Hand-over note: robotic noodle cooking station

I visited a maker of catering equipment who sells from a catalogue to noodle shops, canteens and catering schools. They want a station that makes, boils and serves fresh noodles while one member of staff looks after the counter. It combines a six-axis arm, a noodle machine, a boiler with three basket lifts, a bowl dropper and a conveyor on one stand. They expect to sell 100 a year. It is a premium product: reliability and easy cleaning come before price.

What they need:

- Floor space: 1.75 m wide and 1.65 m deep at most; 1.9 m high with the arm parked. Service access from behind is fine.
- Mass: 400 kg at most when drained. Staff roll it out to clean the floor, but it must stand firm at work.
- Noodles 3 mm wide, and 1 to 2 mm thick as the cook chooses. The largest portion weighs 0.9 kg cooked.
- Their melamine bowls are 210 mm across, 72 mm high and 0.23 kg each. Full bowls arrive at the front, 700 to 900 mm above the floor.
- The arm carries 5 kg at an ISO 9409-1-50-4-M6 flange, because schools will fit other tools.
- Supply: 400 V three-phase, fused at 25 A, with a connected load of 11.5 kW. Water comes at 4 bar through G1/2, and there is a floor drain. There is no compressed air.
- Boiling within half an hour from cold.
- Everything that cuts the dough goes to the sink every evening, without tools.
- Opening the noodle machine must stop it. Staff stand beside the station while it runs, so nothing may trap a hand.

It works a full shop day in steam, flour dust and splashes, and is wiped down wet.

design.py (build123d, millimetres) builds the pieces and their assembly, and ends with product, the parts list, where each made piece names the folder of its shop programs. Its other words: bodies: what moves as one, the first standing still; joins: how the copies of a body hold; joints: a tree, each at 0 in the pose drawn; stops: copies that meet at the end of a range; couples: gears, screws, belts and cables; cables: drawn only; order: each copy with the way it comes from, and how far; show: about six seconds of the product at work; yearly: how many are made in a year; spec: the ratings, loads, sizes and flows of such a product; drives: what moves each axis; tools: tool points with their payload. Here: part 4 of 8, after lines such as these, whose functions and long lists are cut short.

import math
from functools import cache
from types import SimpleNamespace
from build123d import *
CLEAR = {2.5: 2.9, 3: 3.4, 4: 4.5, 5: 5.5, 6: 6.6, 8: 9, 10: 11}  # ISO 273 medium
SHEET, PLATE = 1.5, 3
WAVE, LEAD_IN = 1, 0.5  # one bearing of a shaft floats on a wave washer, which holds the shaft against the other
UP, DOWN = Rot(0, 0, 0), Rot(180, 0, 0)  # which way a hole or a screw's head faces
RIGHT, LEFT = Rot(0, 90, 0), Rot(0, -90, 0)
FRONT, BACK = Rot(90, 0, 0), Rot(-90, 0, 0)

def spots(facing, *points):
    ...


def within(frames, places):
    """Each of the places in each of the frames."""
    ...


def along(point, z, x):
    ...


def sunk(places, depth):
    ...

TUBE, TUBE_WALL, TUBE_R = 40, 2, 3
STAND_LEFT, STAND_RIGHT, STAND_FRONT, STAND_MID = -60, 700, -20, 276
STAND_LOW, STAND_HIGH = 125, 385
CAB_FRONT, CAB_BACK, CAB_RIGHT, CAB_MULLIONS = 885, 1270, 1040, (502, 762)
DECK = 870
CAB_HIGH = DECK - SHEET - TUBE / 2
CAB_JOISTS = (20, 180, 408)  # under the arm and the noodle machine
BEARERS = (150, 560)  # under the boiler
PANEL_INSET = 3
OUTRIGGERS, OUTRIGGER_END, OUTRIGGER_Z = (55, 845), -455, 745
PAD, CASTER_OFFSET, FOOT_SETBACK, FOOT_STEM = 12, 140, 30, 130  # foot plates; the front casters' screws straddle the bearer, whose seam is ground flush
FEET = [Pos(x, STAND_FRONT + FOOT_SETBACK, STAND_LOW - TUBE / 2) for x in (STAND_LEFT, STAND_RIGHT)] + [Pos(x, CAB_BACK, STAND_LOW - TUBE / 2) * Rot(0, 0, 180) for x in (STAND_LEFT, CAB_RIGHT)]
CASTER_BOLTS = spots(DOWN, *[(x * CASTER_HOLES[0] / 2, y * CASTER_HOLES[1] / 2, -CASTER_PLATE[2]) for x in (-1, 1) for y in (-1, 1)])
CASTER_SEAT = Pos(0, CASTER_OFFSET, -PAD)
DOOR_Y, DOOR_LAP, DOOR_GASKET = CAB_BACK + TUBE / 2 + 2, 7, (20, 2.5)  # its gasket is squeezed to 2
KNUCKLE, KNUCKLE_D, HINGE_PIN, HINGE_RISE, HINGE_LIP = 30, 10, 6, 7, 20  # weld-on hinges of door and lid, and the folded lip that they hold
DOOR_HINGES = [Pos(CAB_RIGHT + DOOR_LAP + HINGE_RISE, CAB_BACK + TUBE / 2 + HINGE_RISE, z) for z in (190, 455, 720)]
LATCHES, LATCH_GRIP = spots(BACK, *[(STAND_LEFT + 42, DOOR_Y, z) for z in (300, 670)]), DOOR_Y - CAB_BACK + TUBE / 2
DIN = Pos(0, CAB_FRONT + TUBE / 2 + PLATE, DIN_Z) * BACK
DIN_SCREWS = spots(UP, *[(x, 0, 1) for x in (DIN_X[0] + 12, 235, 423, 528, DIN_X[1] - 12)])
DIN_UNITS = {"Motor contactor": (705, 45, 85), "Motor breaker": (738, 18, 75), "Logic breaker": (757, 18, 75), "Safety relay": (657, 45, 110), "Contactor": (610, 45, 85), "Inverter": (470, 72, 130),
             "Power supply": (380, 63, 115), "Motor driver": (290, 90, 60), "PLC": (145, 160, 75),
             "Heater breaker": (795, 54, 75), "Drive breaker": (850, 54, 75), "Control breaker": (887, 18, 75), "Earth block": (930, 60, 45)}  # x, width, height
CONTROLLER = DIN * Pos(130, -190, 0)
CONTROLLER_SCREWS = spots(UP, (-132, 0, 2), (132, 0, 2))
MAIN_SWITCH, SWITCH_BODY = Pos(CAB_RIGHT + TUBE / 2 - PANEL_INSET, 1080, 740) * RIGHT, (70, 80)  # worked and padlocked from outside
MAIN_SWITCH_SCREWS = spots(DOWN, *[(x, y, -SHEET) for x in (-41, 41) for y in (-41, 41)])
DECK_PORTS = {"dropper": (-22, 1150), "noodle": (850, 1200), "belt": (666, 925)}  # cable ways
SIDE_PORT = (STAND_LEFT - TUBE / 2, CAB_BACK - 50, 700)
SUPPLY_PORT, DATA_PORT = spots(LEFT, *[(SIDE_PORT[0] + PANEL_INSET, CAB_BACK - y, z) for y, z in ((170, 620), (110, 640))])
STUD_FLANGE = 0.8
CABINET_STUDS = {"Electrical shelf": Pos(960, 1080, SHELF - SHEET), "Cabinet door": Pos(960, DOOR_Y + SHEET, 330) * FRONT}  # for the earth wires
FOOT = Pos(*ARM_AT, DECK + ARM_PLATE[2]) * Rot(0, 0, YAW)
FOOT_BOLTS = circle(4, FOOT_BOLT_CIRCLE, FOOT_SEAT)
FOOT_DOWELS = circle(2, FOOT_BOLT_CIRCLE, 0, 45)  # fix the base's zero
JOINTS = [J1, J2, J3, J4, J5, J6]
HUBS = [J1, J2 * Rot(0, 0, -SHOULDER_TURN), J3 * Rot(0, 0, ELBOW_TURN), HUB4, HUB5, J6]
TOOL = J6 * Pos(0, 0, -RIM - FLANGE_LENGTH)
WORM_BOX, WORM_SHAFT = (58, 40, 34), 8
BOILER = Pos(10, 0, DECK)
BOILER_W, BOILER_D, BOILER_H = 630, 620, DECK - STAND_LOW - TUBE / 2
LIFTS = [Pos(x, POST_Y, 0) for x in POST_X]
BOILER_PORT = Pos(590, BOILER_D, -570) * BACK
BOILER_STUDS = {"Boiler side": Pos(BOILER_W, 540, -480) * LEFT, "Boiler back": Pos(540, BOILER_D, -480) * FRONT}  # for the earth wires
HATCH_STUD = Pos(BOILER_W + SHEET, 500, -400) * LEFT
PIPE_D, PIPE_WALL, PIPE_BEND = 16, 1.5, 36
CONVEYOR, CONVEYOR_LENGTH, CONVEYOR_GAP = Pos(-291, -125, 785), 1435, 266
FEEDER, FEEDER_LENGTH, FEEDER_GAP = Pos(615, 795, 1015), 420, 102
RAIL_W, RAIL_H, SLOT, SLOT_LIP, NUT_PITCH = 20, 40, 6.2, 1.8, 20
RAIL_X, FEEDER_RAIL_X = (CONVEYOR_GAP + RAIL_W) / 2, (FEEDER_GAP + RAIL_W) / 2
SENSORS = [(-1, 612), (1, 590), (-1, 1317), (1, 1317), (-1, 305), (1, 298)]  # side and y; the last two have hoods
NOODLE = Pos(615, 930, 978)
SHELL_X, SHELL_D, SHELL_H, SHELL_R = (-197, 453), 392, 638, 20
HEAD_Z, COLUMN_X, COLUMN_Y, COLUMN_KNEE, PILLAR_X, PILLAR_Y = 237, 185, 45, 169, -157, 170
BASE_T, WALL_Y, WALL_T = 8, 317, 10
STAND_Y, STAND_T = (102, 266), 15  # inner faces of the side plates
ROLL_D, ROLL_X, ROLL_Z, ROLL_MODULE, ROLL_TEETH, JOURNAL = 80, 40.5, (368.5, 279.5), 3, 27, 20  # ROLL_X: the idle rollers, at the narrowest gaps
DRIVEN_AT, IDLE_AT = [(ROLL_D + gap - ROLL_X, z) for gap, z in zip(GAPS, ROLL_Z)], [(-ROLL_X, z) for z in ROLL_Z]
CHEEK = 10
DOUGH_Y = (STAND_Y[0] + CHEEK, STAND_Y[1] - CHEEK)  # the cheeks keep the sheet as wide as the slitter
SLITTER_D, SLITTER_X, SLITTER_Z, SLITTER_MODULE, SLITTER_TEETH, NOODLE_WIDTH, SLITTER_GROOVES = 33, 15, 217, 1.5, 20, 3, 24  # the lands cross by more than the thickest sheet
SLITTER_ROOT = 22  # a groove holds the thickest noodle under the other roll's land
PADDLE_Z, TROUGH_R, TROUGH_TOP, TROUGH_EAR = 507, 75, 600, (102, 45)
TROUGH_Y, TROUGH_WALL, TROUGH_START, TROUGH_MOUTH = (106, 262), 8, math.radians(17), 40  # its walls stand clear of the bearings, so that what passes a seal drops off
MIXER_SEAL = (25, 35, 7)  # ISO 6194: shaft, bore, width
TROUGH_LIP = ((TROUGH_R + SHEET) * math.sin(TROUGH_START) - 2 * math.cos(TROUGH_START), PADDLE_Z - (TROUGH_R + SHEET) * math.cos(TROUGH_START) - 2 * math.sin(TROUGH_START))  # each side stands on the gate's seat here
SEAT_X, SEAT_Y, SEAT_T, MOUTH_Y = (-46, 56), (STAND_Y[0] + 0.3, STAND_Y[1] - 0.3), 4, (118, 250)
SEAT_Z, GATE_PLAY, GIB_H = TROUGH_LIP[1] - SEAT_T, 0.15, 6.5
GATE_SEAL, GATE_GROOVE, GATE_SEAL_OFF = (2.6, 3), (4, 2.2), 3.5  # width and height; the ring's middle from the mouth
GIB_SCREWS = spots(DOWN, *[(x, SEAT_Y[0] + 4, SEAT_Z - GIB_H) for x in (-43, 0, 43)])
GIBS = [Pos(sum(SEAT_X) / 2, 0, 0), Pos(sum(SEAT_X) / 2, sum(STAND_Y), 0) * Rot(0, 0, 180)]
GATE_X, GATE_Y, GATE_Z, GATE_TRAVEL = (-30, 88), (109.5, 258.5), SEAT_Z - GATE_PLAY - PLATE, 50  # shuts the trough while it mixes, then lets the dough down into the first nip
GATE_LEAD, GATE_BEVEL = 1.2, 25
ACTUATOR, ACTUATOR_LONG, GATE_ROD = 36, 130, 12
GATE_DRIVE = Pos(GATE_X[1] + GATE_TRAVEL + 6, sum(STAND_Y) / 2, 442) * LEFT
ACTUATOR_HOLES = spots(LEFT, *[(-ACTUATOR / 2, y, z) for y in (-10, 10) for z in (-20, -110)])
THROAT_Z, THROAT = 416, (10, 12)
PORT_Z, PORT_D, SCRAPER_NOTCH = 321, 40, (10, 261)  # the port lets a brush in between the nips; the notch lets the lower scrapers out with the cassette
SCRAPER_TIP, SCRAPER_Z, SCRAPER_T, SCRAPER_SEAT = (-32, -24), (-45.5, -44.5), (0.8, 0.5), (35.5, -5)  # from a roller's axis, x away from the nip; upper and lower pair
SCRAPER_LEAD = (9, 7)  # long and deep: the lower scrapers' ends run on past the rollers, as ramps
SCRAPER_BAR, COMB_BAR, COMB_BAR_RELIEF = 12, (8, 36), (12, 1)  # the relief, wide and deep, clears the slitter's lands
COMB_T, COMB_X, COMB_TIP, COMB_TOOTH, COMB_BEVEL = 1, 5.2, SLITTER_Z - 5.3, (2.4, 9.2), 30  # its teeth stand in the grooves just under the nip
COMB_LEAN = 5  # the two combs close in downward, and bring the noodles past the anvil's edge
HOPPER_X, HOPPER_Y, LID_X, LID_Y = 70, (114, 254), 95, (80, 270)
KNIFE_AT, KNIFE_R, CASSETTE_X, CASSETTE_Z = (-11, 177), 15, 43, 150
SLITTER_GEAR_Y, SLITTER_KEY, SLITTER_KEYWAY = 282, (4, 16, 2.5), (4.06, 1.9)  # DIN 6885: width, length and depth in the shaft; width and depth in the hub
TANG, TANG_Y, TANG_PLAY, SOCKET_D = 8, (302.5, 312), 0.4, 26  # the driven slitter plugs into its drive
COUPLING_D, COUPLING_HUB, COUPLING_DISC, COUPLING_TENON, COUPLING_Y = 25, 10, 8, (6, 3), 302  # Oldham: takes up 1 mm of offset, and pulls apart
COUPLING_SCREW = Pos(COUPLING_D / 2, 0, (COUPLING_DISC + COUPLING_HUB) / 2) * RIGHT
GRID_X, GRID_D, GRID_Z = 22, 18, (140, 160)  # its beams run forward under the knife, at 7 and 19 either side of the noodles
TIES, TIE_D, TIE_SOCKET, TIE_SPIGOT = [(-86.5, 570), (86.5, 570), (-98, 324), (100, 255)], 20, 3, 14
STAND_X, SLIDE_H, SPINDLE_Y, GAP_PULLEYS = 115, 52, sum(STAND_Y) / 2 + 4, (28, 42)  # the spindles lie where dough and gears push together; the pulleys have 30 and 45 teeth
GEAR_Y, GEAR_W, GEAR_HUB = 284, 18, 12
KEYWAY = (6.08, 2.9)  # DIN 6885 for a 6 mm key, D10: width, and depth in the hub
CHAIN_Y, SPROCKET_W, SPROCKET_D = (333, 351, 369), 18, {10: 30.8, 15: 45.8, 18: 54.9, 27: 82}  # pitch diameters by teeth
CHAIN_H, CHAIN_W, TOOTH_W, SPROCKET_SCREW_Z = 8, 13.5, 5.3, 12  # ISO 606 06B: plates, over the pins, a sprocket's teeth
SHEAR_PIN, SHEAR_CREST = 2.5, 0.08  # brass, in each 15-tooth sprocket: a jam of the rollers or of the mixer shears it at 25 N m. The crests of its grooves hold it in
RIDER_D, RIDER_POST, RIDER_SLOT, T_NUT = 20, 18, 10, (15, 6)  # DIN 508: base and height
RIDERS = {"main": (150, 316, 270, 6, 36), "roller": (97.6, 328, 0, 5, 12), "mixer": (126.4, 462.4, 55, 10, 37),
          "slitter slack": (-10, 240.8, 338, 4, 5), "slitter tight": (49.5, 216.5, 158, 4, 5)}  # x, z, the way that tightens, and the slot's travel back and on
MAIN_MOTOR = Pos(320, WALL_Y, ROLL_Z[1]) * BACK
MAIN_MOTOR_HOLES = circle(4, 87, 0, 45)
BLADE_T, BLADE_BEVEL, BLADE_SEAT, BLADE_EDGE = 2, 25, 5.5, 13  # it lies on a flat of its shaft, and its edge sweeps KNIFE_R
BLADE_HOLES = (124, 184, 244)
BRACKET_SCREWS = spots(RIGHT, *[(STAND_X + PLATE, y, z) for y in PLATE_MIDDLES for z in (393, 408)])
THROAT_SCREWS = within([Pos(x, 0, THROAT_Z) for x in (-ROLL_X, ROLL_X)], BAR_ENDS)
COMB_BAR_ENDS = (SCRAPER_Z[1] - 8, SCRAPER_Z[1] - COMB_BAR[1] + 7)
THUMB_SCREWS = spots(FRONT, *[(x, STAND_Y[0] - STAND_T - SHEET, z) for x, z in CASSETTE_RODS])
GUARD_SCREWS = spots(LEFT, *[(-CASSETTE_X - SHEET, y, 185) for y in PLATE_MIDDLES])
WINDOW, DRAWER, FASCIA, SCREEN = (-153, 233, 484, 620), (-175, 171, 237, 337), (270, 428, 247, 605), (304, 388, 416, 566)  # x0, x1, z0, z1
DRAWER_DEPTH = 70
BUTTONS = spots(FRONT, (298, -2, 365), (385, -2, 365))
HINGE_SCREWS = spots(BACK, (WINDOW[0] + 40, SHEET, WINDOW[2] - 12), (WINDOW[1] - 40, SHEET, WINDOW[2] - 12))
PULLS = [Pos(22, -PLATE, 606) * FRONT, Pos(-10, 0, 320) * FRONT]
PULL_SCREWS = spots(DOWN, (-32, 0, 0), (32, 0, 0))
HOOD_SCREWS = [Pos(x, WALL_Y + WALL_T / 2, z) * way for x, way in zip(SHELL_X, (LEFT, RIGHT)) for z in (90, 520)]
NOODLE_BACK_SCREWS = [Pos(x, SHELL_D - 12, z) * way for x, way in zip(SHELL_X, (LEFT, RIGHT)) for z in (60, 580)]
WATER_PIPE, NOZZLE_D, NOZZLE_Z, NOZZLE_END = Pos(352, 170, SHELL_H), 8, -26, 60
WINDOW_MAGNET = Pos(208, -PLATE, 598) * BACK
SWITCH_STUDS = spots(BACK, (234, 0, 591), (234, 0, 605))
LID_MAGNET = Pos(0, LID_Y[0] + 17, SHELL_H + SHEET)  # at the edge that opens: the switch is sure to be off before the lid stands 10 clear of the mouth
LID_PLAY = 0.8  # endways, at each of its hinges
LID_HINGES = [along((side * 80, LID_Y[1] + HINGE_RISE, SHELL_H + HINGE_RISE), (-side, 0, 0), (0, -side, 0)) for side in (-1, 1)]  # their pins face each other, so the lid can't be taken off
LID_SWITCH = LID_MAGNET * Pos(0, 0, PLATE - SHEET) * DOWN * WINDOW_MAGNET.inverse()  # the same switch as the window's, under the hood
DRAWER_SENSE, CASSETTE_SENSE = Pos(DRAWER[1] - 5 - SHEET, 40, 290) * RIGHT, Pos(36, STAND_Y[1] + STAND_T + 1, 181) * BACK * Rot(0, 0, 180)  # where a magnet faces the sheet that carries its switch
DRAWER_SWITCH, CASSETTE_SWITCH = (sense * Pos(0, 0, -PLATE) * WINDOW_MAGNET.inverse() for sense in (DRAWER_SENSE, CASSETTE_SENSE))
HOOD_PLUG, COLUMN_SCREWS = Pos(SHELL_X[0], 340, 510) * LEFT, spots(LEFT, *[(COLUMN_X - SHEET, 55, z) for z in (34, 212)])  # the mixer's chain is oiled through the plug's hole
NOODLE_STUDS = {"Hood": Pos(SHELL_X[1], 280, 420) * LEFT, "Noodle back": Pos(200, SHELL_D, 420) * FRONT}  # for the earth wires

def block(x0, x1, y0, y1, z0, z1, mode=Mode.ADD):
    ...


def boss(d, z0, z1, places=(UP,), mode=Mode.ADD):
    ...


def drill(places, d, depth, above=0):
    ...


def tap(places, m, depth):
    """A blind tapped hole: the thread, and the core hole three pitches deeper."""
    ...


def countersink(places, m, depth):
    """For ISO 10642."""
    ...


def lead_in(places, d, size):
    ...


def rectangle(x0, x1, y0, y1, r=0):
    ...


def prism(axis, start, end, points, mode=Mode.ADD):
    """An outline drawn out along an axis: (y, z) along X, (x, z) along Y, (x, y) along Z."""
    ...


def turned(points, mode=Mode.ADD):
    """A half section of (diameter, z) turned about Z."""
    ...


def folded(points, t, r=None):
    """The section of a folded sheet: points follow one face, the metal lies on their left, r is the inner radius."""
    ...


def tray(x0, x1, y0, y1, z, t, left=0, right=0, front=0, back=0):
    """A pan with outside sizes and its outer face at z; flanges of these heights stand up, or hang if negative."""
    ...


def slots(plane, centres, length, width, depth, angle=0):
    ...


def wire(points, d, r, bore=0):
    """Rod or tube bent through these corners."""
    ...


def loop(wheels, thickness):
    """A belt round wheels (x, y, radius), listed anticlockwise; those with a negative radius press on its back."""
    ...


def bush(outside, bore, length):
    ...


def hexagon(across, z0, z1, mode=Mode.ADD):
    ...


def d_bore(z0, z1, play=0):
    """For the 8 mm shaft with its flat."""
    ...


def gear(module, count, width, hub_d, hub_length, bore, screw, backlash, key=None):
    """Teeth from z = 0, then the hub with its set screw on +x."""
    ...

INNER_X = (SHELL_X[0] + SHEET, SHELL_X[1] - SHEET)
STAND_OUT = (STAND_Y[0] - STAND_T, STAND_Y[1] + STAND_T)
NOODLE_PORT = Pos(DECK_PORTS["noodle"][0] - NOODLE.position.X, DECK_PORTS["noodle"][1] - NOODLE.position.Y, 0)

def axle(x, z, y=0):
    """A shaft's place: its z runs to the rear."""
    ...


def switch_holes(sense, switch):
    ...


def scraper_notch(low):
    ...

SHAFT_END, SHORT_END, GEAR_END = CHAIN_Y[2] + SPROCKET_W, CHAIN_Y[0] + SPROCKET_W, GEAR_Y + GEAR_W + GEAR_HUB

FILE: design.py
def make_trough():
    """One of its two sides, rolled about the mixer's axis."""
    r = TROUGH_R + SHEET
    with BuildPart() as p:
        prism("Y", *TROUGH_Y, folded([TROUGH_LIP, (r, PADDLE_Z - r * math.tan(math.pi / 4 - TROUGH_START / 2)), (r, TROUGH_TOP)], SHEET, TROUGH_R))
        for y in (TROUGH_Y[0], TROUGH_Y[1] - TROUGH_WALL):
            block(0, r, y, y + TROUGH_WALL, TROUGH_TOP - TROUGH_EAR[1] - 0.5, TROUGH_TOP, Mode.SUBTRACT)
    return p.part


def make_trough_wall():
    """z = 0 faces the dough. Its ears sit on the tie tubes and set the trough's height. Its seal goes in from outside, after the welding."""
    (shaft, bore, width), top, seat = MIXER_SEAL, TROUGH_TOP - PADDLE_Z, [Pos(0, 0, TROUGH_WALL)]
    (ear, high), foot = TROUGH_EAR, TROUGH_LIP[1] - PADDLE_Z
    half = [(TROUGH_MOUTH / 2, foot), (TROUGH_MOUTH / 2, 0), (TROUGH_R, 0), (TROUGH_R, top - high), (ear, top - high, 6), (ear, top, 6)]
    with BuildPart() as p:
        boss(2 * TROUGH_R, 0, TROUGH_WALL)
        prism("Z", 0, TROUGH_WALL, half + [(-x, *rest) for x, *rest in half[::-1]])
        block(-TROUGH_R, TROUGH_R, -TROUGH_R, foot, 0, TROUGH_WALL, Mode.SUBTRACT)
        drill([Pos(x, z - PADDLE_Z, TROUGH_WALL) for x, z in TIES[:2]], TIE_D + 0.2, TROUGH_WALL)
        drill(seat, bore, width)
        drill(seat, shaft + 2, TROUGH_WALL)
        lead_in(seat, bore, LEAD_IN)
    return p.part


GATE_SCREW = Pos(GATE_X[1] - PLATE, *tuple(GATE_DRIVE.position)[1:]) * LEFT


def round_mouth(more):
    return rectangle(-TROUGH_MOUTH / 2 - more, TROUGH_MOUTH / 2 + more, MOUTH_Y[0] - more, MOUTH_Y[1] + more, 5.5 + more)


def mouth_ring(wide, high):
    top = SEAT_Z + GATE_GROOVE[1]
    with BuildPart() as p:
        prism("Z", top - high, top, round_mouth(GATE_SEAL_OFF + wide / 2))
        prism("Z", top - high, top, round_mouth(GATE_SEAL_OFF - wide / 2), Mode.SUBTRACT)
    return p.part


def make_gate_seat():
    """The trough's floor: it carries the gate's seal and both its guides."""
    with BuildPart() as p:
        prism("Z", SEAT_Z, SEAT_Z + SEAT_T, rectangle(*SEAT_X, *SEAT_Y, 2))
        prism("Z", SEAT_Z, SEAT_Z + SEAT_T, round_mouth(0), Mode.SUBTRACT)
        add(mouth_ring(*GATE_GROOVE), mode=Mode.SUBTRACT)
        drill(sunk(within(GIBS, GIB_SCREWS), GIB_H), 3, SEAT_T)
    return p.part


def make_gate_guide():
    """The depth of its rebate alone sets the gate's play."""
    half = (SEAT_X[1] - SEAT_X[0]) / 2
    with BuildPart() as p:
        block(-half, half, SEAT_Y[0], DOUGH_Y[0] + 2, SEAT_Z - GIB_H, SEAT_Z)
        block(-half, half, GATE_Y[0] - 0.5, DOUGH_Y[0] + 2, GATE_Z, SEAT_Z, Mode.SUBTRACT)
        countersink(GIB_SCREWS, 3, GIB_H)
    return p.part


def make_dough_gate():
    """Its bevel leads it under the seal, which wipes it. Its slot lets it lie in its guides before the screw is tightened."""
    x, top = GATE_X[0], GATE_Z + PLATE
    with BuildPart() as p:
        prism("Y", *GATE_Y, folded([(x, GATE_Z), (GATE_X[1], GATE_Z), (GATE_X[1], GATE_DRIVE.position.Z + 12)], PLATE))
        prism("Y", *GATE_Y, [(x, top - GATE_LEAD), (x + GATE_LEAD / math.tan(math.radians(GATE_BEVEL)), top), (x, top)], Mode.SUBTRACT)
        slots(Plane(GATE_SCREW), [(0, 0)], CLEAR[5] + 2, CLEAR[5], 2 * PLATE)
    return p.part


def make_gate_actuator():
    with BuildPart() as p:
        prism("Z", -ACTUATOR_LONG, 0, rectangle(-ACTUATOR / 2, ACTUATOR / 2, -ACTUATOR / 2, ACTUATOR / 2, 3))
        drill([UP], GATE_ROD + 0.1, 10)
        drill(sunk([UP], 10), 18.1, GATE_TRAVEL + 40)
        drill(ACTUATOR_HOLES, 4, 9)
    return p.part


def make_gate_rod():
    end = GATE_DRIVE.position.X - GATE_X[1]
    with BuildPart() as p:
        turned([(0, -50), (18, -50), (18, -10), (GATE_ROD, -10), (GATE_ROD, end), (0, end)])
        drill([Pos(0, 0, end)], 5, 12)
    return p.part


def make_gate_bracket():
    x, y, z = GATE_DRIVE.position
    shelf, end = z - ACTUATOR / 2, x + ACTUATOR_LONG - 8
    with BuildPart() as p:
        prism("Y", *STAND_OUT, folded([(end, shelf), (STAND_X, shelf), (STAND_X, shelf - 39)], PLATE))
        for edge, side in zip(STAND_OUT, (-1, 1)):
            prism("Z", shelf - PLATE, shelf, [(STAND_X + 20, edge), (STAND_X + 70, y + side * 24), (end, y + side * 24), (end, edge)], Mode.SUBTRACT)
        drill(BRACKET_SCREWS, CLEAR[5], PLATE)
        drill(sunk(within(GATE_DRIVE, ACTUATOR_HOLES), -PLATE), CLEAR[4], PLATE)
    return p.part


def make_cheek():
    """Lies between a side plate and the rollers' ends, from the gate's guide down past both nips."""
    half = [(27, HEAD_Z + 3, 2), (27, ROLL_Z[0] + 14.5, 5), (80, ROLL_Z[0] + 14.5, 2), (80, SEAT_Z - GIB_H - 0.8, 2)]
    with BuildPart() as p:
        prism("Y", 0, CHEEK, scraper_notch(HEAD_Z + 3) + half + [(-x, *rest) for x, *rest in half[::-1]])
        drill(spots(FRONT, *[(s.position.X, 0, THROAT_Z) for s in THROAT_SCREWS[::2]]), CLEAR[5], CHEEK)
    return p.part


def make_front_cheek():
    with BuildPart() as p:
        add(make_cheek())
        drill([Pos(0, 0, PORT_Z) * FRONT], PORT_D, CHEEK)
    return p.part


def make_port_bung():
    """z = 0 is the side plate's face; it grips in the cheek, and ends flush with it."""
    with BuildPart() as p:
        turned([(0, -STAND_T - CHEEK), (PORT_D + 0.4, -STAND_T - CHEEK, -0.6), (PORT_D + 0.4, 0), (PORT_D + 8, 0), (PORT_D + 8, 2), (0, 2)])
        block(-12, 12, -2, 2, 2, 12)
    return p.part


def bar_ends(span, x, heights):
    return [Pos(x, y, z) * way for z in heights for y, way in zip(span, (FRONT, BACK))]


def make_throat_bar():
    """Keeps the dough between the crowns of the first rollers."""
    wide, high = THROAT
    with BuildPart() as p:
        block(-wide / 2, wide / 2, *DOUGH_Y, -high / 2, high / 2)
        tap(bar_ends(DOUGH_Y, 0, [0]), 5, 11.5)
    return p.part


def scraper_screws(level):
    return spots(UP, *[(SCRAPER_SEAT[level], y, SCRAPER_Z[level] + SCRAPER_T[level]) for y in BLADE_HOLES])


def scraper(level, longer=0):
    """Springs against its roller under the nip; the two of a pair lead the sheet down to the next."""
    (x, z), t = SCRAPER_TIP, SCRAPER_T[level]
    with BuildPart() as p:
        prism("Y", DOUGH_Y[0] + 0.5 - longer, DOUGH_Y[1] - 0.5 + longer, folded([(x - t, z), (x - t, SCRAPER_Z[level]), (SCRAPER_SEAT[level] + 4, SCRAPER_Z[level])], t, 4 * t))
        drill(scraper_screws(level), CLEAR[3], t)
    return p.part


def make_upper_scraper():
    return scraper(0)


def make_lower_scraper():
    """Its ramps lead it through the side plate's notch and onto its roller as the cassette slides in."""
    (long, deep), (x, z) = SCRAPER_LEAD, SCRAPER_TIP
    with BuildPart() as p:
        add(scraper(1, long))
        for edge, side in ((DOUGH_Y[0] + 0.5, -1), (DOUGH_Y[1] - 0.5, 1)):
            prism("X", x - SCRAPER_T[1], x, [(edge, z), (edge + side * long, z), (edge + side * long, z - deep)], Mode.SUBTRACT)
    return p.part


def make_scraper_bar():
    x = SCRAPER_SEAT[0]
    with BuildPart() as p:
        block(x - SCRAPER_BAR / 2, x + SCRAPER_BAR / 2, *STAND_Y, SCRAPER_Z[0] - SCRAPER_BAR, SCRAPER_Z[0])
        tap(sunk(scraper_screws(0), SCRAPER_T[0]), 3, 6.5)
        tap(bar_ends(STAND_Y, x, [SCRAPER_Z[0] - SCRAPER_BAR / 2]), 5, 11.5)
    return p.part


def make_comb_bar():
    """Carries a lower scraper above and a comb below."""
    x, top, (wide, high) = SCRAPER_SEAT[1], SCRAPER_Z[1], COMB_BAR
    (relief, deep), z = COMB_BAR_RELIEF, SLITTER_Z - ROLL_Z[1]
    with BuildPart() as p:
        block(x - wide / 2, x + wide / 2, *STAND_Y, top - high, top)
        block(x - wide / 2, x - wide / 2 + deep, *STAND_Y, z - relief / 2, z + relief / 2, Mode.SUBTRACT)
        tap(sunk(scraper_screws(1), SCRAPER_T[1]) + spots(DOWN, *[(x, y, top - high) for y in BLADE_HOLES]), 3, 6.5)
        tap(bar_ends(STAND_Y, x, COMB_BAR_ENDS), 5, 11.5)
    return p.part


def slitter_grooves(shift):
    return [DOUGH_Y[0] + 2 * NOODLE_WIDTH * k + shift for k in range(SLITTER_GROOVES)]


def slitter_keyway(middle):
    wide, long, depth = SLITTER_KEY
    slots(Plane.YZ.offset(6), [(0, middle)], long, wide, depth, 90)


def slitter(shift, end):
    """Its lands run in the other's grooves, and shear the sheet into noodles."""
    seat, slip, front, rear, root = 12.01, 11.98, STAND_Y[0], STAND_Y[1], SLITTER_ROOT
    lands = [point for y in slitter_grooves(shift) for point in ((root, y + 0.1), (SLITTER_D, y + 0.1), (SLITTER_D, y + NOODLE_WIDTH - 0.1), (root, y + NOODLE_WIDTH - 0.1))]
    with BuildPart() as p:
        turned([(0, front - 6), (seat, front - 6, -0.4), (seat, front), (15, front), (15, front + 1), (root, front + 1), *lands, (root, rear - 1), (15, rear - 1), (15, rear), (seat, rear), (seat, rear + 6), (slip, rear + 7), (slip, end, -0.4), (0, end)])
        slitter_keyway(SLITTER_GEAR_Y + 10)
    return p.part


def make_driven_slitter():
    with BuildPart() as p:
        add(slitter(0, TANG_Y[1]))
        for side in (-1, 1):
            block(-8, 8, side * TANG / 2, side * 8, *TANG_Y, Mode.SUBTRACT)
    return p.part


def make_slitter_socket():
    """Stays in the wall with the sprocket; its slot takes the slitter's tang."""
    start, back, end, half = TANG_Y[0] + 0.5, WALL_Y - 0.4, SHORT_END + 2, (TANG + TANG_PLAY) / 2
    with BuildPart() as p:
        turned([(0, start), (SOCKET_D, start, -0.5), (SOCKET_D, back), (11.98, back), (11.98, end, -0.4), (0, end)])
        block(-SOCKET_D, SOCKET_D, -half, half, start, TANG_Y[1] + 0.6, Mode.SUBTRACT)
        slitter_keyway(CHAIN_Y[0] + SPROCKET_W / 2)
    return p.part


def make_slitter_key():
    wide, long, depth = SLITTER_KEY
    with BuildPart() as p:
        prism("X", 6 - depth, 6 - depth + wide, rectangle(-wide / 2, wide / 2, -long / 2 + 0.1, long / 2 - 0.1, wide / 2 - 0.1))
    return p.part


def make_idle_slitter():
    return slitter(NOODLE_WIDTH, TANG_Y[0])


def make_roller_gear():
    return gear(ROLL_MODULE, ROLL_TEETH, GEAR_W, 40, GEAR_HUB, JOURNAL, 5, 0.2, key=KEYWAY)


def make_slitter_gear():
    return gear(SLITTER_MODULE, SLITTER_TEETH, 12, 24, 8, 12, 4, 0.1, key=SLITTER_KEYWAY)


SHEAR_HOLE = Pos(0, 17, SPROCKET_SCREW_Z) * BACK


def sprocket_screw(bore):
    return Pos(bore / 2 + (7 if bore == JOURNAL else 5), 0, SPROCKET_SCREW_Z) * RIGHT


def make_sprocket(count, bore, pinned=False):
    seat, hub = SPROCKET_D[count] - CHAIN_H, 2 * sprocket_screw(bore).position.X
    with BuildPart() as p:
        turned([(bore, 0), (seat, 0), (seat, TOOTH_W), (hub, TOOTH_W), (hub, SPROCKET_W), (bore, SPROCKET_W)])
        if pinned:
            drill([SHEAR_HOLE], SHEAR_PIN, hub)
        else:
            drill([sprocket_screw(bore)], 4, hub / 2)
            wide, deep = (6, 2.8) if bore == JOURNAL else (4, 1.8)  # DIN 6885
            block(0, bore / 2 + deep, -wide / 2, wide / 2, 0, SPROCKET_W, Mode.SUBTRACT)
    return p.part


MOTOR_AT = (MAIN_MOTOR.position.X, MAIN_MOTOR.position.Z)
# Plane; then, anticlockwise, each sprocket's place and teeth, or a rider. New, each chain has 1.8 mm or more to spare, and the riders take up 1.4 % of wear or more.
# The slitter draws the sheet by 1 %
CHAINS = {"Main chain": (2, (MOTOR_AT, 15), "main", (DRIVEN_AT[1], 27)),
          "Roller chain": (1, (DRIVEN_AT[1], 18), "roller", (DRIVEN_AT[0], 27)),
          "Slitter chain": (0, (DRIVEN_AT[1], 27), "slitter slack", ((SLITTER_X, SLITTER_Z), 10), "slitter tight"),
          "Mixer chain": (0, (MOTOR_AT, 15), "mixer", ((0, PADDLE_Z), 15))}


def make_chain(name):
    plane, *wheels = CHAINS[name]
    rider = lambda name: (*RIDERS[name][:2], RIDER_D / 2 if name in ("roller", "mixer") else -RIDER_D / 2)  # these two stand inside their chains
    seats = [rider(wheel) if wheel in RIDERS else (*wheel[0], (SPROCKET_D[wheel[1]] - CHAIN_H) / 2) for wheel in wheels]
    with BuildPart() as p:
        extrude(Plane.XZ.offset(-CHAIN_Y[plane] - TOOTH_W / 2) * loop(seats, CHAIN_H), CHAIN_W / 2, both=True)
    return p.part


def make_chain_rider(long):
    """A plastic sleeve on a steel post, which a key screws into its T-nut from behind."""
    with BuildPart() as p:
        turned([(0, -16), (8, -16, -0.8), (8, 0), (RIDER_POST, 0), (RIDER_POST, 1), (RIDER_D, 1), (RIDER_D, long, -0.5), (0, long)])
        hexagon(6, long - 6, long, Mode.SUBTRACT)
    return p.part


def make_t_nut():
    """DIN 508, M8 for a 10 slot."""
    base, high = T_NUT
    with BuildPart() as p:
        block(-base / 2, base / 2, -base / 2, base / 2, 0, high)
        block(-base / 2, base / 2, 0.2 - RIDER_SLOT / 2, RIDER_SLOT / 2 - 0.2, -high, 0)
        drill([Pos(0, 0, high)], 8, 2 * high)
    return p.part


def make_main_gearbox():
    """Size 040 worm box with its output flange and a 71-frame motor; z = 0 is the flange, y points down."""
    with BuildPart() as p:
        boss(110, -9, 0)
        boss(66, -42, -9)
        prism("Z", -118, -42, rectangle(-50, 72, -50, 50, 8))
        boss(80, 50, 66, [Pos(40, 0, -80) * BACK])
        boss(136, 66, 262, [Pos(40, 0, -80) * BACK])
        drill([UP], 25.1, 100)
        drill(sunk([UP], 50), 40.1, 40.1)
        drill(MAIN_MOTOR_HOLES, 8, 9)
    return p.part


def make_main_gearbox_shaft():
    start, end = CHAIN_Y[0] - WALL_Y, SHAFT_END - WALL_Y
    with BuildPart() as p:
        turned([(0, -99), (25, -99), (25, -90.05), (40, -90.05), (40, -50.05), (25, -50.05), (25, start), (JOURNAL, start), (JOURNAL, end, -0.5), (0, end)])
        drill([Pos(0, 0, y - WALL_Y) * SHEAR_HOLE for y in CHAIN_Y[::2]], SHEAR_PIN, 34)  # drilled with its sprockets
    return p.part


def make_knife_shaft():
    seat, front, rear, end = 12.01, STAND_Y[0], STAND_Y[1], COUPLING_Y - COUPLING_DISC / 2 - 0.5
    with BuildPart() as p:
        turned([(0, front - 6), (seat, front - 6, -0.4), (seat, front), (15, front), (15, rear), (seat, rear), (seat, rear + 6, -0.4), (WORM_SHAFT - 0.02, rear + 6), (WORM_SHAFT - 0.02, end, -0.4), (0, end)])
        block(WORM_SHAFT / 2 - 1.01, WORM_SHAFT, -WORM_SHAFT, WORM_SHAFT, STAND_OUT[1], end, Mode.SUBTRACT)
        block(BLADE_SEAT, WORM_SHAFT, -WORM_SHAFT, WORM_SHAFT, front + 5.5, rear - 5.5, Mode.SUBTRACT)
        tap(spots(RIGHT, *[(BLADE_SEAT, 0, y) for y in BLADE_HOLES]), 3, 5)
    return p.part


def make_coupling_hub():
    """z = 0 is the middle of the disc."""
    face, (wide, high) = COUPLING_DISC / 2, COUPLING_TENON
    with BuildPart() as p:
        with Locations(Pos(0, 0, face - high / 2) * Rot(0, 0, 45)):
            Box(COUPLING_D - 2, wide, high)
        boss(COUPLING_D, face, face + COUPLING_HUB)
        d_bore(face, face + COUPLING_HUB)
        drill([COUPLING_SCREW], 4, COUPLING_D / 2 - 2)
    return p.part


def make_coupling_disc():
    face, (wide, high) = COUPLING_DISC / 2, COUPLING_TENON
    with BuildPart() as p:
        boss(COUPLING_D, -face, face)
        with Locations(*[Pos(0, 0, side * face) * Rot(0, 0, side * 45) for side in (-1, 1)]):
            Box(2 * COUPLING_D, wide, 2 * high + 0.2, mode=Mode.SUBTRACT)
    return p.part


def make_knife_blade():
    """Its wide holes let it be set to the anvil."""
    with BuildPart() as p:
        prism("Y", STAND_Y[0] + 6, STAND_Y[1] - 6, [(-5, 0), (BLADE_EDGE, 0), (BLADE_EDGE - BLADE_T / math.tan(math.radians(BLADE_BEVEL)), BLADE_T), (-5, BLADE_T)])
        drill(spots(UP, *[(0, y, BLADE_T) for y in BLADE_HOLES]), 4, BLADE_T)
    return p.part


def make_anvil():
    with BuildPart() as p:
        block(-6, 18, *STAND_Y, -5, 5)
        tap([Pos(6, STAND_Y[0], 0) * FRONT, Pos(6, STAND_Y[1], 0) * BACK], 5, 11)
    return p.part


def make_cassette_guard():
    """Shuts a side of the cassette. Below, it is open for the noodles, and the light grid guards the knife."""
    x, middle = -CASSETTE_X - SHEET, sum(STAND_Y) / 2
    with BuildPart() as p:
        prism("X", x, x + SHEET, rectangle(*STAND_OUT, CASSETTE_Z, HEAD_Z - 4, 2))
        slots(Plane.YZ.offset(x), [(middle + 38 * k, z) for k in (-1.5, -0.5, 0.5, 1.5) for z in (168, 182, 196, 221)], 28, 6, 2 * SHEET)
        drill(GUARD_SCREWS, CLEAR[4], SHEET)
    return p.part


COMB_FOOT = ROLL_Z[1] + SCRAPER_Z[1] - COMB_BAR[1] - COMB_T - COMB_TIP
COMB_SCREWS = within(Rot(0, COMB_LEAN, 0), spots(LEFT, *[(COMB_FOOT, y, ROLL_X + SCRAPER_SEAT[1] - COMB_X) for y in BLADE_HOLES]))


def comb_blank():
    """x points up its teeth, from their tips, and z to its slitter's side."""
    (wide, long), teeth = COMB_TOOTH, [y + NOODLE_WIDTH / 2 for y in slitter_grooves(0)]
    toe, heel = (COMB_SCREWS[0] * Pos(4, 0, 0)).position, COMB_FOOT / math.cos(math.radians(COMB_LEAN))
    with BuildPart() as p:
        prism("Y", teeth[0] - wide / 2, teeth[-1] + wide / 2, folded([(toe.X, toe.Z), (heel, 0), (0, 0)], COMB_T))
        with Locations(*[(0, y + NOODLE_WIDTH, 0) for y in teeth[:-1]]):
            Box(2 * long, 2 * NOODLE_WIDTH - wide, 2 * COMB_T, mode=Mode.SUBTRACT)
        drill(COMB_SCREWS, CLEAR[3], COMB_T)
    return p.part


def make_comb():
    """Its teeth lift the noodles out of the slitter's grooves, and the two combs lead them down to the knife."""
    with BuildPart() as p:
        add(comb_blank())
        prism("Y", *STAND_Y, [(0, 0), (0, COMB_T), (-COMB_T / math.tan(math.radians(COMB_BEVEL)), COMB_T)], Mode.SUBTRACT)
    return p.part


def make_cassette_front():
    y = STAND_OUT[0]
    with BuildPart() as p:
        prism("Y", y - SHEET, y, rectangle(-CASSETTE_X, CASSETTE_X, CASSETTE_Z, HEAD_Z - 4, 2))
        drill(THUMB_SCREWS, CLEAR[5], SHEET)
        drill(spots(FRONT, (0, y - SHEET, KNIFE_AT[1])), 10, SHEET)
        slots(Plane.XZ.offset(-y), [(0, KNIFE_AT[1] + 15)], 30, 2, 2 * SHEET, 90)
    return p.part


def make_thumb_screw():
    with BuildPart() as p:
        turned([(0, -20), (5, -20, -0.5), (5, 0), (10, 0), (10, 7), (18, 7), (18, 12, -1), (0, 12)])
    return p.part


def make_hood():
    x0, x1 = SHELL_X
    with BuildPart() as p:
        prism("Y", SHEET, SHELL_D, folded([(x1, 0), (x1, SHELL_H), (x0, SHELL_H), (x0, 0)], SHEET, SHELL_R - SHEET))
        prism("X", x0, INNER_X[0], [(0, 0), (PILLAR_Y, 0), (PILLAR_Y, HEAD_Z, 75), (0, HEAD_Z)], Mode.SUBTRACT)
        prism("X", INNER_X[1], x1, [(0, 0), (COLUMN_Y, 0), (COLUMN_Y, COLUMN_KNEE), (0, HEAD_Z)], Mode.SUBTRACT)
        drill(HOOD_SCREWS, CLEAR[4], SHEET)
        drill(NOODLE_BACK_SCREWS, 4.8, SHEET)
        drill(spots(LEFT, (x0, SPINDLE_Y, ROLL_Z[0])), 20, SHEET)
        drill([WATER_PIPE], 16.2, SHEET)
        drill([HOOD_PLUG], 14, SHEET)
        prism("Z", SHELL_H - SHEET, SHELL_H, rectangle(SHEET - HOPPER_X, HOPPER_X - SHEET, HOPPER_Y[0] + SHEET, HOPPER_Y[1] - SHEET, SHEET), Mode.SUBTRACT)  # for flour, hand and brush
        drill(sunk([LID_MAGNET], SHEET), 12, SHEET)  # the switch feels the lid's magnet through it
        drill(within(within(LID_SWITCH, SWITCH_STUDS), DOWN), 3, SHEET)
    return p.part


HOPPER_Z = (TROUGH_TOP + 1, SHELL_H - SHEET)


def make_hopper_wall():
    """Leads the flour from the hood's mouth into the trough."""
    (front, rear), nozzle = HOPPER_Y, WATER_PIPE.position
    with BuildPart() as p:
        prism("Z", *HOPPER_Z, folded([(-HOPPER_X, front), (HOPPER_X, front), (HOPPER_X, rear)], SHEET))
        slots(Plane.YZ.offset(HOPPER_X), [(nozzle.Y, nozzle.Z + NOZZLE_Z - 10)], NOZZLE_D + 21, NOZZLE_D + 1, 2 * SHEET, 90)
    return p.part

def make_hopper_end():
    with BuildPart() as p:
        prism("Z", *HOPPER_Z, folded([(HOPPER_X - SHEET, HOPPER_Y[1]), (-HOPPER_X, HOPPER_Y[1]), (-HOPPER_X, HOPPER_Y[0] + SHEET)], SHEET))
    return p.part


def make_hopper_lid():
    """Hinged at its rear lip, which stops it past upright, and lifted by its front lip. Lifting it stops the machine."""
    (front, rear), z = LID_Y, SHELL_H
    with BuildPart() as p:
        prism("X", -LID_X, LID_X, folded([(front, z + 10), (front, z), (rear, z), (rear, z + HINGE_LIP)], SHEET))
    return p.part


def make_hood_plug():
    with BuildPart() as p:
        turned([(0, -5), (14.3, -5, -0.5), (14.3, 0), (18, 0), (18, 1.5, 1), (0, 1.5)])
    return p.part


def make_noodle_front():
    (x0, x1), (a, b, _, high) = SHELL_X, DRAWER
    with BuildPart() as p:
        prism("Y", 0, SHEET, [(x0, HEAD_Z), (a - 2, HEAD_Z), (a - 2, high + 2), (b + 2, high + 2), (b + 2, HEAD_Z), (x1, HEAD_Z), (x1, SHELL_H, SHELL_R), (x0, SHELL_H, SHELL_R)])
        prism("Y", 0, SHEET, rectangle(WINDOW[0] + 10, WINDOW[1] - 10, WINDOW[2] + 12, WINDOW[3] - 6, 4), Mode.SUBTRACT)
        prism("Y", 0, SHEET, rectangle(SCREEN[0] - 0.3, SCREEN[1] + 0.3, SCREEN[2] - 0.3, SCREEN[3] + 0.3), Mode.SUBTRACT)
        drill(sunk(BUTTONS, 2), 22.3, SHEET)
        drill(HINGE_SCREWS, CLEAR[4], SHEET)
        drill(within(SWITCH_STUDS, DOWN), 3, SHEET)
    return p.part


def make_column_front():
    with BuildPart() as p:
        prism("X", COLUMN_X, INNER_X[1], folded([(0.2, HEAD_Z - 1), (COLUMN_Y, COLUMN_KNEE), (COLUMN_Y, 0)], SHEET))
    return p.part


COLUMN_PORTS = spots(RIGHT, *[(COLUMN_X, WALL_Y - 12, z) for z in (sum(GRID_Z) / 2, CASSETTE_SENSE.position.Z)])


def make_column_side():
    with BuildPart() as p:
        prism("X", COLUMN_X - SHEET, COLUMN_X, [(COLUMN_Y, 0), (WALL_Y, 0), (WALL_Y, HEAD_Z - SHEET), (1, HEAD_Z - SHEET), (COLUMN_Y, COLUMN_KNEE)])
        drill(COLUMN_SCREWS, 3.2, SHEET)
        drill(COLUMN_PORTS, 12, SHEET)  # for the cables of the light grid and the cassette's switch
    return p.part


def head_floor(edge):
    """The cassette slides out between the two halves; further back they make room for the gears."""
    narrow, wide, step = math.copysign(CASSETTE_X + 5, edge), math.copysign(CASSETTE_X + 13, edge), STAND_OUT[1] - 1
    with BuildPart() as p:
        prism("Z", HEAD_Z - SHEET, HEAD_Z, [(edge, SHEET), (edge, WALL_Y), (wide, WALL_Y), (wide, step), (narrow, step), (narrow, SHEET, 3)])
    return p.part


def make_head_floor():
    return head_floor(INNER_X[0])


def make_right_head_floor():
    return head_floor(COLUMN_X)


def make_corner_pillar():
    with BuildPart() as p:
        prism("Z", 0, HEAD_Z - SHEET, folded([(INNER_X[0], PILLAR_Y), (PILLAR_X, PILLAR_Y), (PILLAR_X, WALL_Y)], SHEET))
    return p.part


def make_vent_box():
    x0, x1, y0, high = -176, -74, 50, 78
    with BuildPart() as p:
        tray(x0, x1, y0, PILLAR_Y, high, SHEET, -high, -high, -high)
        slots(Plane.XZ.offset(-y0), [(x0 + 18 + 8 * k, 28) for k in range(7)], 34, 3.5, 2 * SHEET, 72)
    return p.part


def make_noodle_back():
    x0, x1 = INNER_X[0] + 0.2, INNER_X[1] - 0.2
    with BuildPart() as p:
        prism("Z", 1, SHELL_H - SHELL_R, folded([(x1, SHELL_D - 24), (x1, SHELL_D), (x0, SHELL_D), (x0, SHELL_D - 24)], SHEET))
        a, b, top = x0 + 2 * SHEET, x1 - 2 * SHEET, SHELL_H - 2 * SHEET
        prism("Y", SHELL_D - SHEET, SHELL_D, [(a, top - SHELL_R), (b, top - SHELL_R), (b, top, SHELL_R - 5), (a, top, SHELL_R - 5)])
        slots(Plane.XZ.offset(-SHELL_D), [(x, z) for x in (250, 350) for z in range(40, 140, 20)], 70, 6, 2 * SHEET)
        drill(sunk(NOODLE_BACK_SCREWS, SHEET + 0.2), 3.2, SHEET)
    return p.part


def make_drawer_tunnel():
    """Open behind: drawing the drawer stops the machine, uncovers the cleaning port and frees the cassette."""
    a, b, high = DRAWER[0] + 5, DRAWER[1] - 5, DRAWER[3] + 1
    with BuildPart() as p:
        prism("Y", SHEET, DRAWER_DEPTH + 3, folded([(b, HEAD_Z), (b, high), (a, high), (a, HEAD_Z)], SHEET))
        switch_holes(DRAWER_SENSE, DRAWER_SWITCH)
    return p.part


def make_drawer_pan():
    a, b, high = DRAWER[0] + 7, DRAWER[1] - 7, DRAWER[3] - HEAD_Z - 11
    with BuildPart() as p:
        tray(a, b, SHEET, DRAWER_DEPTH, HEAD_Z, SHEET, left=high, right=high, back=40)
        drill([DRAWER_SENSE], 8.2, 2 * SHEET)
    return p.part


def make_drawer_front():
    with BuildPart() as p:
        prism("Y", 0, SHEET, rectangle(*DRAWER, 1))
        drill(within(PULLS[1], PULL_SCREWS), CLEAR[4], SHEET, above=2 * SHEET)
    return p.part


def make_pull():
    with BuildPart() as p:
        prism("Y", -5, 5, [(-44, 0), (-26, 0), (-26, 14, 3), (26, 14, 3), (26, 0), (44, 0), (44, 20, 2), (-44, 20, 2)])
        drill(PULL_SCREWS, 4, 10)
    return p.part


def make_window():
    with BuildPart() as p:
        prism("Y", -PLATE, 0, rectangle(WINDOW[0], WINDOW[1], WINDOW[2] + 6, WINDOW[3], 3))
        drill(within(PULLS[0], PULL_SCREWS), CLEAR[4], PLATE, above=2 * PLATE)
        drill([WINDOW_MAGNET * DOWN], 8.2, PLATE)
    return p.part


def make_window_switch():
    x, _, z = WINDOW_MAGNET.position
    with BuildPart() as p:
        prism("Y", SHEET, SHEET + 7, rectangle(x - 8, x + 32, z - 12, z + 12, 2))
        drill(within(SWITCH_STUDS, Pos(0, 0, SHEET + 7)), CLEAR[3], 7)
    return p.part


HINGE = Pos(0, -4.5, WINDOW[2]) * RIGHT


def make_hinge_strip():
    """The fixed half of a continuous friction hinge; its lip stops the window level."""
    x0, x1, z, _ = WINDOW
    with BuildPart() as p:
        prism("X", x0, x1, [(0, z - 20), (0, z - 4.2), (-9, z - 4.2), (-9, z), (-11, z), (-11, z - 20)])
        boss(4, x0, x1, [HINGE])
        for x in (x0, x1 - 10):
            block(x, x + 10, -8.5, -0.5, z - 5, z + 3)
        drill(sunk(HINGE_SCREWS, SHEET), 4, 9)
    return p.part


def make_hinge_leaf():
    x0, x1, z = WINDOW[0] + 10.1, WINDOW[1] - 10.1, WINDOW[2]
    with BuildPart() as p:
        boss(8, x0, x1, [HINGE])
        block(x0, x1, -4.5, -PLATE, z, z + 16)
        boss(4, x0, x1, [HINGE], Mode.SUBTRACT)
    return p.part


def make_fascia():
    with BuildPart() as p:
        prism("Y", -2, 0, rectangle(*FASCIA, 3))
        prism("Y", -2, 0, rectangle(SCREEN[0] - 0.3, SCREEN[1] + 0.3, SCREEN[2] - 0.3, SCREEN[3] + 0.3), Mode.SUBTRACT)
        drill(BUTTONS, 22.3, 2)
    return p.part


def make_touch_screen():
    x0, x1, z0, z1 = SCREEN
    with BuildPart() as p:
        block(x0, x1, -2, SHEET, z0, z1)
        block(x0 - 12, x1 + 12, SHEET, 24, z0 - 16, z1 + 16)
    return p.part


PIPE_PATH = [(0, 0, -20), (0, 0, 20), (34, 0, 68), (92, 0, 68)]


def make_water_pipe():
    with BuildPart() as p:
        wire(PIPE_PATH, PIPE_D, PIPE_BEND, PIPE_D - 2 * PIPE_WALL)
    return p.part


def make_water_doser():
    with BuildPart() as p:
        block(-22, 16, -16, 40, -36, -4)
        drill([Pos(0, 0, -4)], PIPE_D - 0.04, 16)
        drill([Pos(0, 0, -4)], 6, 26)
        drill([Pos(-22, 0, NOZZLE_Z) * LEFT], NOZZLE_D - 0.04, 12)
        drill([Pos(-22, 0, NOZZLE_Z) * LEFT], 6, 24)
    return p.part


def make_water_nozzle():
    return bush(NOZZLE_D, NOZZLE_D - 2, WATER_PIPE.position.X - 10 - NOZZLE_END)


# ---------------------------------------------------------------- where the copies stand

def corners(frame, length, gap):
    """Of a conveyor: front left, front right, rear left, rear right."""
    return within(frame, [Pos(-gap / 2, 0, 0) * Rot(0, 180, 0), Pos(gap / 2, 0, 0), Pos(-gap / 2, length, 0) * Rot(0, 0, 180), Pos(gap / 2, length, 0) * Rot(180, 0, 0)])


def placed(piece, places):
    return [place * piece for place in places]


X, Y, Z = Vector(1, 0, 0), Vector(0, 1, 0), Vector(0, 0, 1)
HALF = TUBE / 2
INSET = HALF - PANEL_INSET
JAWS = [TOOL, TOOL * Rot(0, 0, 180)]
POSTS = within(BOILER, LIFTS)
CORNERS, FEEDER_CORNERS = corners(CONVEYOR, CONVEYOR_LENGTH, CONVEYOR_GAP), corners(FEEDER, FEEDER_LENGTH, FEEDER_GAP)
RAIL_SEATS = [Pos(CONVEYOR.position.X + x, y, OUTRIGGER_Z + HALF) * DOWN * Rot(0, 0, 90) for y in OUTRIGGERS for x in (-RAIL_X, RAIL_X)]
CLIPS = [CONVEYOR * Pos(side * RAIL_X, y, RAIL_H / 2) for side, y in SENSORS]
SHAFTS = {name: NOODLE * place for name, place in {
    "upper roller": axle(*DRIVEN_AT[0]), "lower roller": axle(*DRIVEN_AT[1]), "upper idle roller": axle(*IDLE_AT[0]), "lower idle roller": axle(*IDLE_AT[1]),
    "mixer": axle(0, PADDLE_Z), "slitter": axle(SLITTER_X, SLITTER_Z), "idle slitter": axle(-SLITTER_X, SLITTER_Z) * Rot(0, 0, 180 / SLITTER_TEETH), "knife": axle(*KNIFE_AT) * Rot(0, 0, 180)}.items()}
SHAFT_SEATS = [Pos(0, 0, STAND_Y[0]) * DOWN, Pos(0, 0, STAND_Y[1])]
BLADE = SHAFTS["knife"] * along((BLADE_SEAT + BLADE_T, 0, sum(STAND_Y)), -X, Y)
CASSETTE_SIDES = [NOODLE, NOODLE * Pos(0, sum(STAND_Y), 0) * Rot(0, 0, 180)]
SCRAPERS = [[side * Pos(abs(x), 0, z) for side, (x, z) in zip(CASSETTE_SIDES, pair)] for pair in zip(DRIVEN_AT, IDLE_AT)]
at = {}

# stand and cabinet
at["Front rail"] = [along((STAND_LEFT - HALF, STAND_FRONT, z), X, Y) for z in (STAND_LOW, STAND_HIGH)]
at["Side rail"] = [along((x, STAND_FRONT - HALF, STAND_HIGH), Y, inward) for x, inward in ((STAND_LEFT, X), (STAND_RIGHT, -X))]
at["Low side rail"] = within(Pos(0, 0, STAND_LOW - STAND_HIGH), at["Side rail"])
at["Stand post"] = [Pos(x, y, STAND_LOW + HALF) for y in (STAND_FRONT, STAND_MID) for x in (STAND_LEFT, STAND_RIGHT)] + spots(RIGHT, (CAB_MULLIONS[0] + HALF, CAB_FRONT, STAND_HIGH))
at["Bearer"] = spots(RIGHT, *[(STAND_LEFT + HALF, y, STAND_LOW) for y in BEARERS])
at["Cabinet post"] = [Pos(x, y, STAND_LOW - HALF) for y in (CAB_FRONT, CAB_BACK) for x in (STAND_LEFT, CAB_RIGHT)]
at["Mullion"] = [Pos(x, CAB_FRONT, STAND_LOW + HALF) for x in CAB_MULLIONS]
at["Cabinet rail"] = spots(RIGHT, *[(STAND_LEFT + HALF, y, z) for y, z in ((CAB_FRONT, STAND_LOW), (CAB_BACK, STAND_LOW), (CAB_BACK, CAB_HIGH))])
at["Deck rail"] = spots(RIGHT, (STAND_LEFT + HALF, CAB_FRONT, CAB_HIGH))
at["Joist"] = spots(BACK, *[(x, CAB_FRONT + HALF, z) for z in (STAND_LOW, CAB_HIGH) for x in (STAND_LEFT, CAB_RIGHT)], *[(x, CAB_FRONT + HALF, CAB_HIGH) for x in CAB_JOISTS])
at["Conveyor post"] = [Pos(STAND_LEFT, OUTRIGGERS[0], STAND_HIGH + HALF)]
at["Grommet"] = [Pos(*DECK_PORTS["noodle"], DECK), NOODLE * NOODLE_PORT]
at["Boiler grommet"] = [BOILER * BOILER_PORT * Pos(0, 0, -SHEET) * DOWN, BOILER * Pos(0, CAB_FRONT - INSET - BOILER_D, 0) * BOILER_PORT * DOWN]
at["Side grommet"] = [along((SIDE_PORT[0] + PANEL_INSET, *SIDE_PORT[1:]), -X, -Y)]
at["Outrigger"] = spots(RIGHT, *[(OUTRIGGER_END, y, OUTRIGGER_Z) for y in OUTRIGGERS])
at["Tube cap"] = spots(LEFT, *[(OUTRIGGER_END, y, OUTRIGGER_Z) for y in OUTRIGGERS]) + spots(RIGHT, *[(STAND_LEFT + HALF, y, OUTRIGGER_Z) for y in OUTRIGGERS])
at["Front skirt"] = spots(FRONT, (STAND_LEFT + HALF, STAND_FRONT - INSET + SHEET, STAND_LOW + HALF))
at["Short skirt"] = [along((x, STAND_FRONT + HALF, STAND_LOW + HALF), X, Y) for x in (STAND_LEFT - INSET, STAND_RIGHT + INSET - SHEET)]
at["Long skirt"] = [along((x, STAND_MID + HALF, STAND_LOW + HALF), X, Y) for x in (STAND_LEFT - INSET, STAND_RIGHT + INSET - SHEET)]
at["Cabinet left front"] = spots(FRONT, (STAND_LEFT + HALF, CAB_FRONT - INSET + SHEET, STAND_LOW + HALF))
at["Cabinet mid front"] = spots(FRONT, (CAB_MULLIONS[0] + HALF, CAB_FRONT - INSET + SHEET, STAND_HIGH + HALF))
at["Cabinet low front"] = spots(FRONT, (CAB_MULLIONS[0] + HALF, CAB_FRONT - INSET + SHEET, STAND_LOW + HALF))
at["Cabinet right front"] = spots(FRONT, (CAB_MULLIONS[1] + HALF, CAB_FRONT - INSET + SHEET, STAND_LOW + HALF))
at["Cabinet left side"] = [along((STAND_LEFT - INSET, CAB_FRONT + HALF, STAND_LOW + HALF), X, Y)]
at["Cabinet right side"] = [along((CAB_RIGHT + INSET - SHEET, CAB_FRONT + HALF, STAND_LOW + HALF), X, Y)]
at["Supply gland"] = [SUPPLY_PORT]
at["Supply nut"] = [SUPPLY_PORT * Pos(0, 0, -SHEET) * DOWN]
at["Data gland"] = [DATA_PORT]
at["Data nut"] = [DATA_PORT * Pos(0, 0, -SHEET) * DOWN]
at["Deck gland"] = [Pos(*DECK_PORTS[name], DECK) for name in ("dropper", "belt")]
at["Deck nut"] = within(at["Deck gland"], Pos(0, 0, -SHEET) * DOWN)
at["Earth stud"] = sunk([*CABINET_STUDS.values(), *within(BOILER, list(BOILER_STUDS.values())), *within(NOODLE, list(NOODLE_STUDS.values())), BOILER * HATCH_STUD], -SHEET)
at["Earth nut"] = sunk(at["Earth stud"], -STUD_FLANGE)
at["Cabinet door"] = [Pos(0, DOOR_Y, 0) * BACK]
at["Door gasket"] = [UP]
at["Door hood"] = [along(((STAND_LEFT + CAB_RIGHT) / 2, DOOR_Y + SHEET, 630), Y, -X)]
at["Hinge pin"] = DOOR_HINGES + within(NOODLE, LID_HINGES)
at["Hinge socket"] = [pin * Pos(0, 0, KNUCKLE + play) * Rot(0, 0, turn) for pin, play, turn in zip(at["Hinge pin"], [0] * 3 + [LID_PLAY] * 2, [-90] * 4 + [90])]
at["Latch case"] = LATCHES
at["Latch cam"] = LATCHES
at["Deck"] = [UP]
at["Foot plate"] = FEET
at["Levelling foot"] = FEET
at["Foot nut"] = within(FEET, Pos(0, 0, -PAD) * DOWN)
at["Caster"] = [foot * CASTER_SEAT * Rot(0, 0, turn) for foot, turn in zip(FEET, (0, 180, 180, 0))]
at["Caster bolt"] = within(at["Caster"], CASTER_BOLTS)
at["Electrical shelf"] = [UP]
at["Back plate"] = [DIN]
at["DIN rail"] = [DIN]
at["Shelf screw"] = within(DIN, DIN_SCREWS) + within(CONTROLLER, CONTROLLER_SCREWS)
at["Main breaker"] = [MAIN_SWITCH]
at["Main switch screw"] = within(MAIN_SWITCH, MAIN_SWITCH_SCREWS)
at["Safety relay"] = [DIN * Pos(DIN_UNITS["Safety relay"][0], 0, 0)]
at["Contactor"] = [DIN * Pos(DIN_UNITS["Contactor"][0] + shift, 0, 0) for shift in (0, -50)]
at["Motor contactor"] = [DIN * Pos(DIN_UNITS["Motor contactor"][0], 0, 0)]
at["Motor breaker"] = [DIN * Pos(DIN_UNITS["Motor breaker"][0], 0, 0)]
at["Logic breaker"] = [DIN * Pos(DIN_UNITS["Logic breaker"][0], 0, 0)]
at["Inverter"] = [DIN * Pos(DIN_UNITS["Inverter"][0], 0, 0)]
at["Power supply"] = [DIN * Pos(DIN_UNITS["Power supply"][0], 0, 0)]
at["Motor driver"] = [DIN * Pos(DIN_UNITS["Motor driver"][0], 0, 0)]
at["PLC"] = [DIN * Pos(DIN_UNITS["PLC"][0], 0, 0)]
at["Heater breaker"] = [DIN * Pos(DIN_UNITS["Heater breaker"][0], 0, 0)]
at["Drive breaker"] = [DIN * Pos(DIN_UNITS["Drive breaker"][0], 0, 0)]
at["Control breaker"] = [DIN * Pos(DIN_UNITS["Control breaker"][0], 0, 0)]
at["Earth block"] = [DIN * Pos(DIN_UNITS["Earth block"][0], 0, 0)]
at["Arm controller"] = [CONTROLLER]

# arm
at["Arm plate"] = [Pos(FOOT.position)]
at["Arm foot"] = [FOOT]
at["Foot bolt"] = within(FOOT, FOOT_BOLTS)
at["Foot dowel"] = sunk(within(FOOT, FOOT_DOWELS), 6)
at["Large housing"] = JOINTS[:3]
at["Large hub"] = HUBS[:3]
at["Large centre tube"] = HUBS[:3]
at["Large motor cup"] = JOINTS[:3]
at["Large rear plate"] = JOINTS[:3]
at["Large motor shaft"] = JOINTS[:3]
at["Large reducer case"] = JOINTS[:3]
at["Large reducer output"] = HUBS[:3]
at["Large wave generator"] = JOINTS[:3]
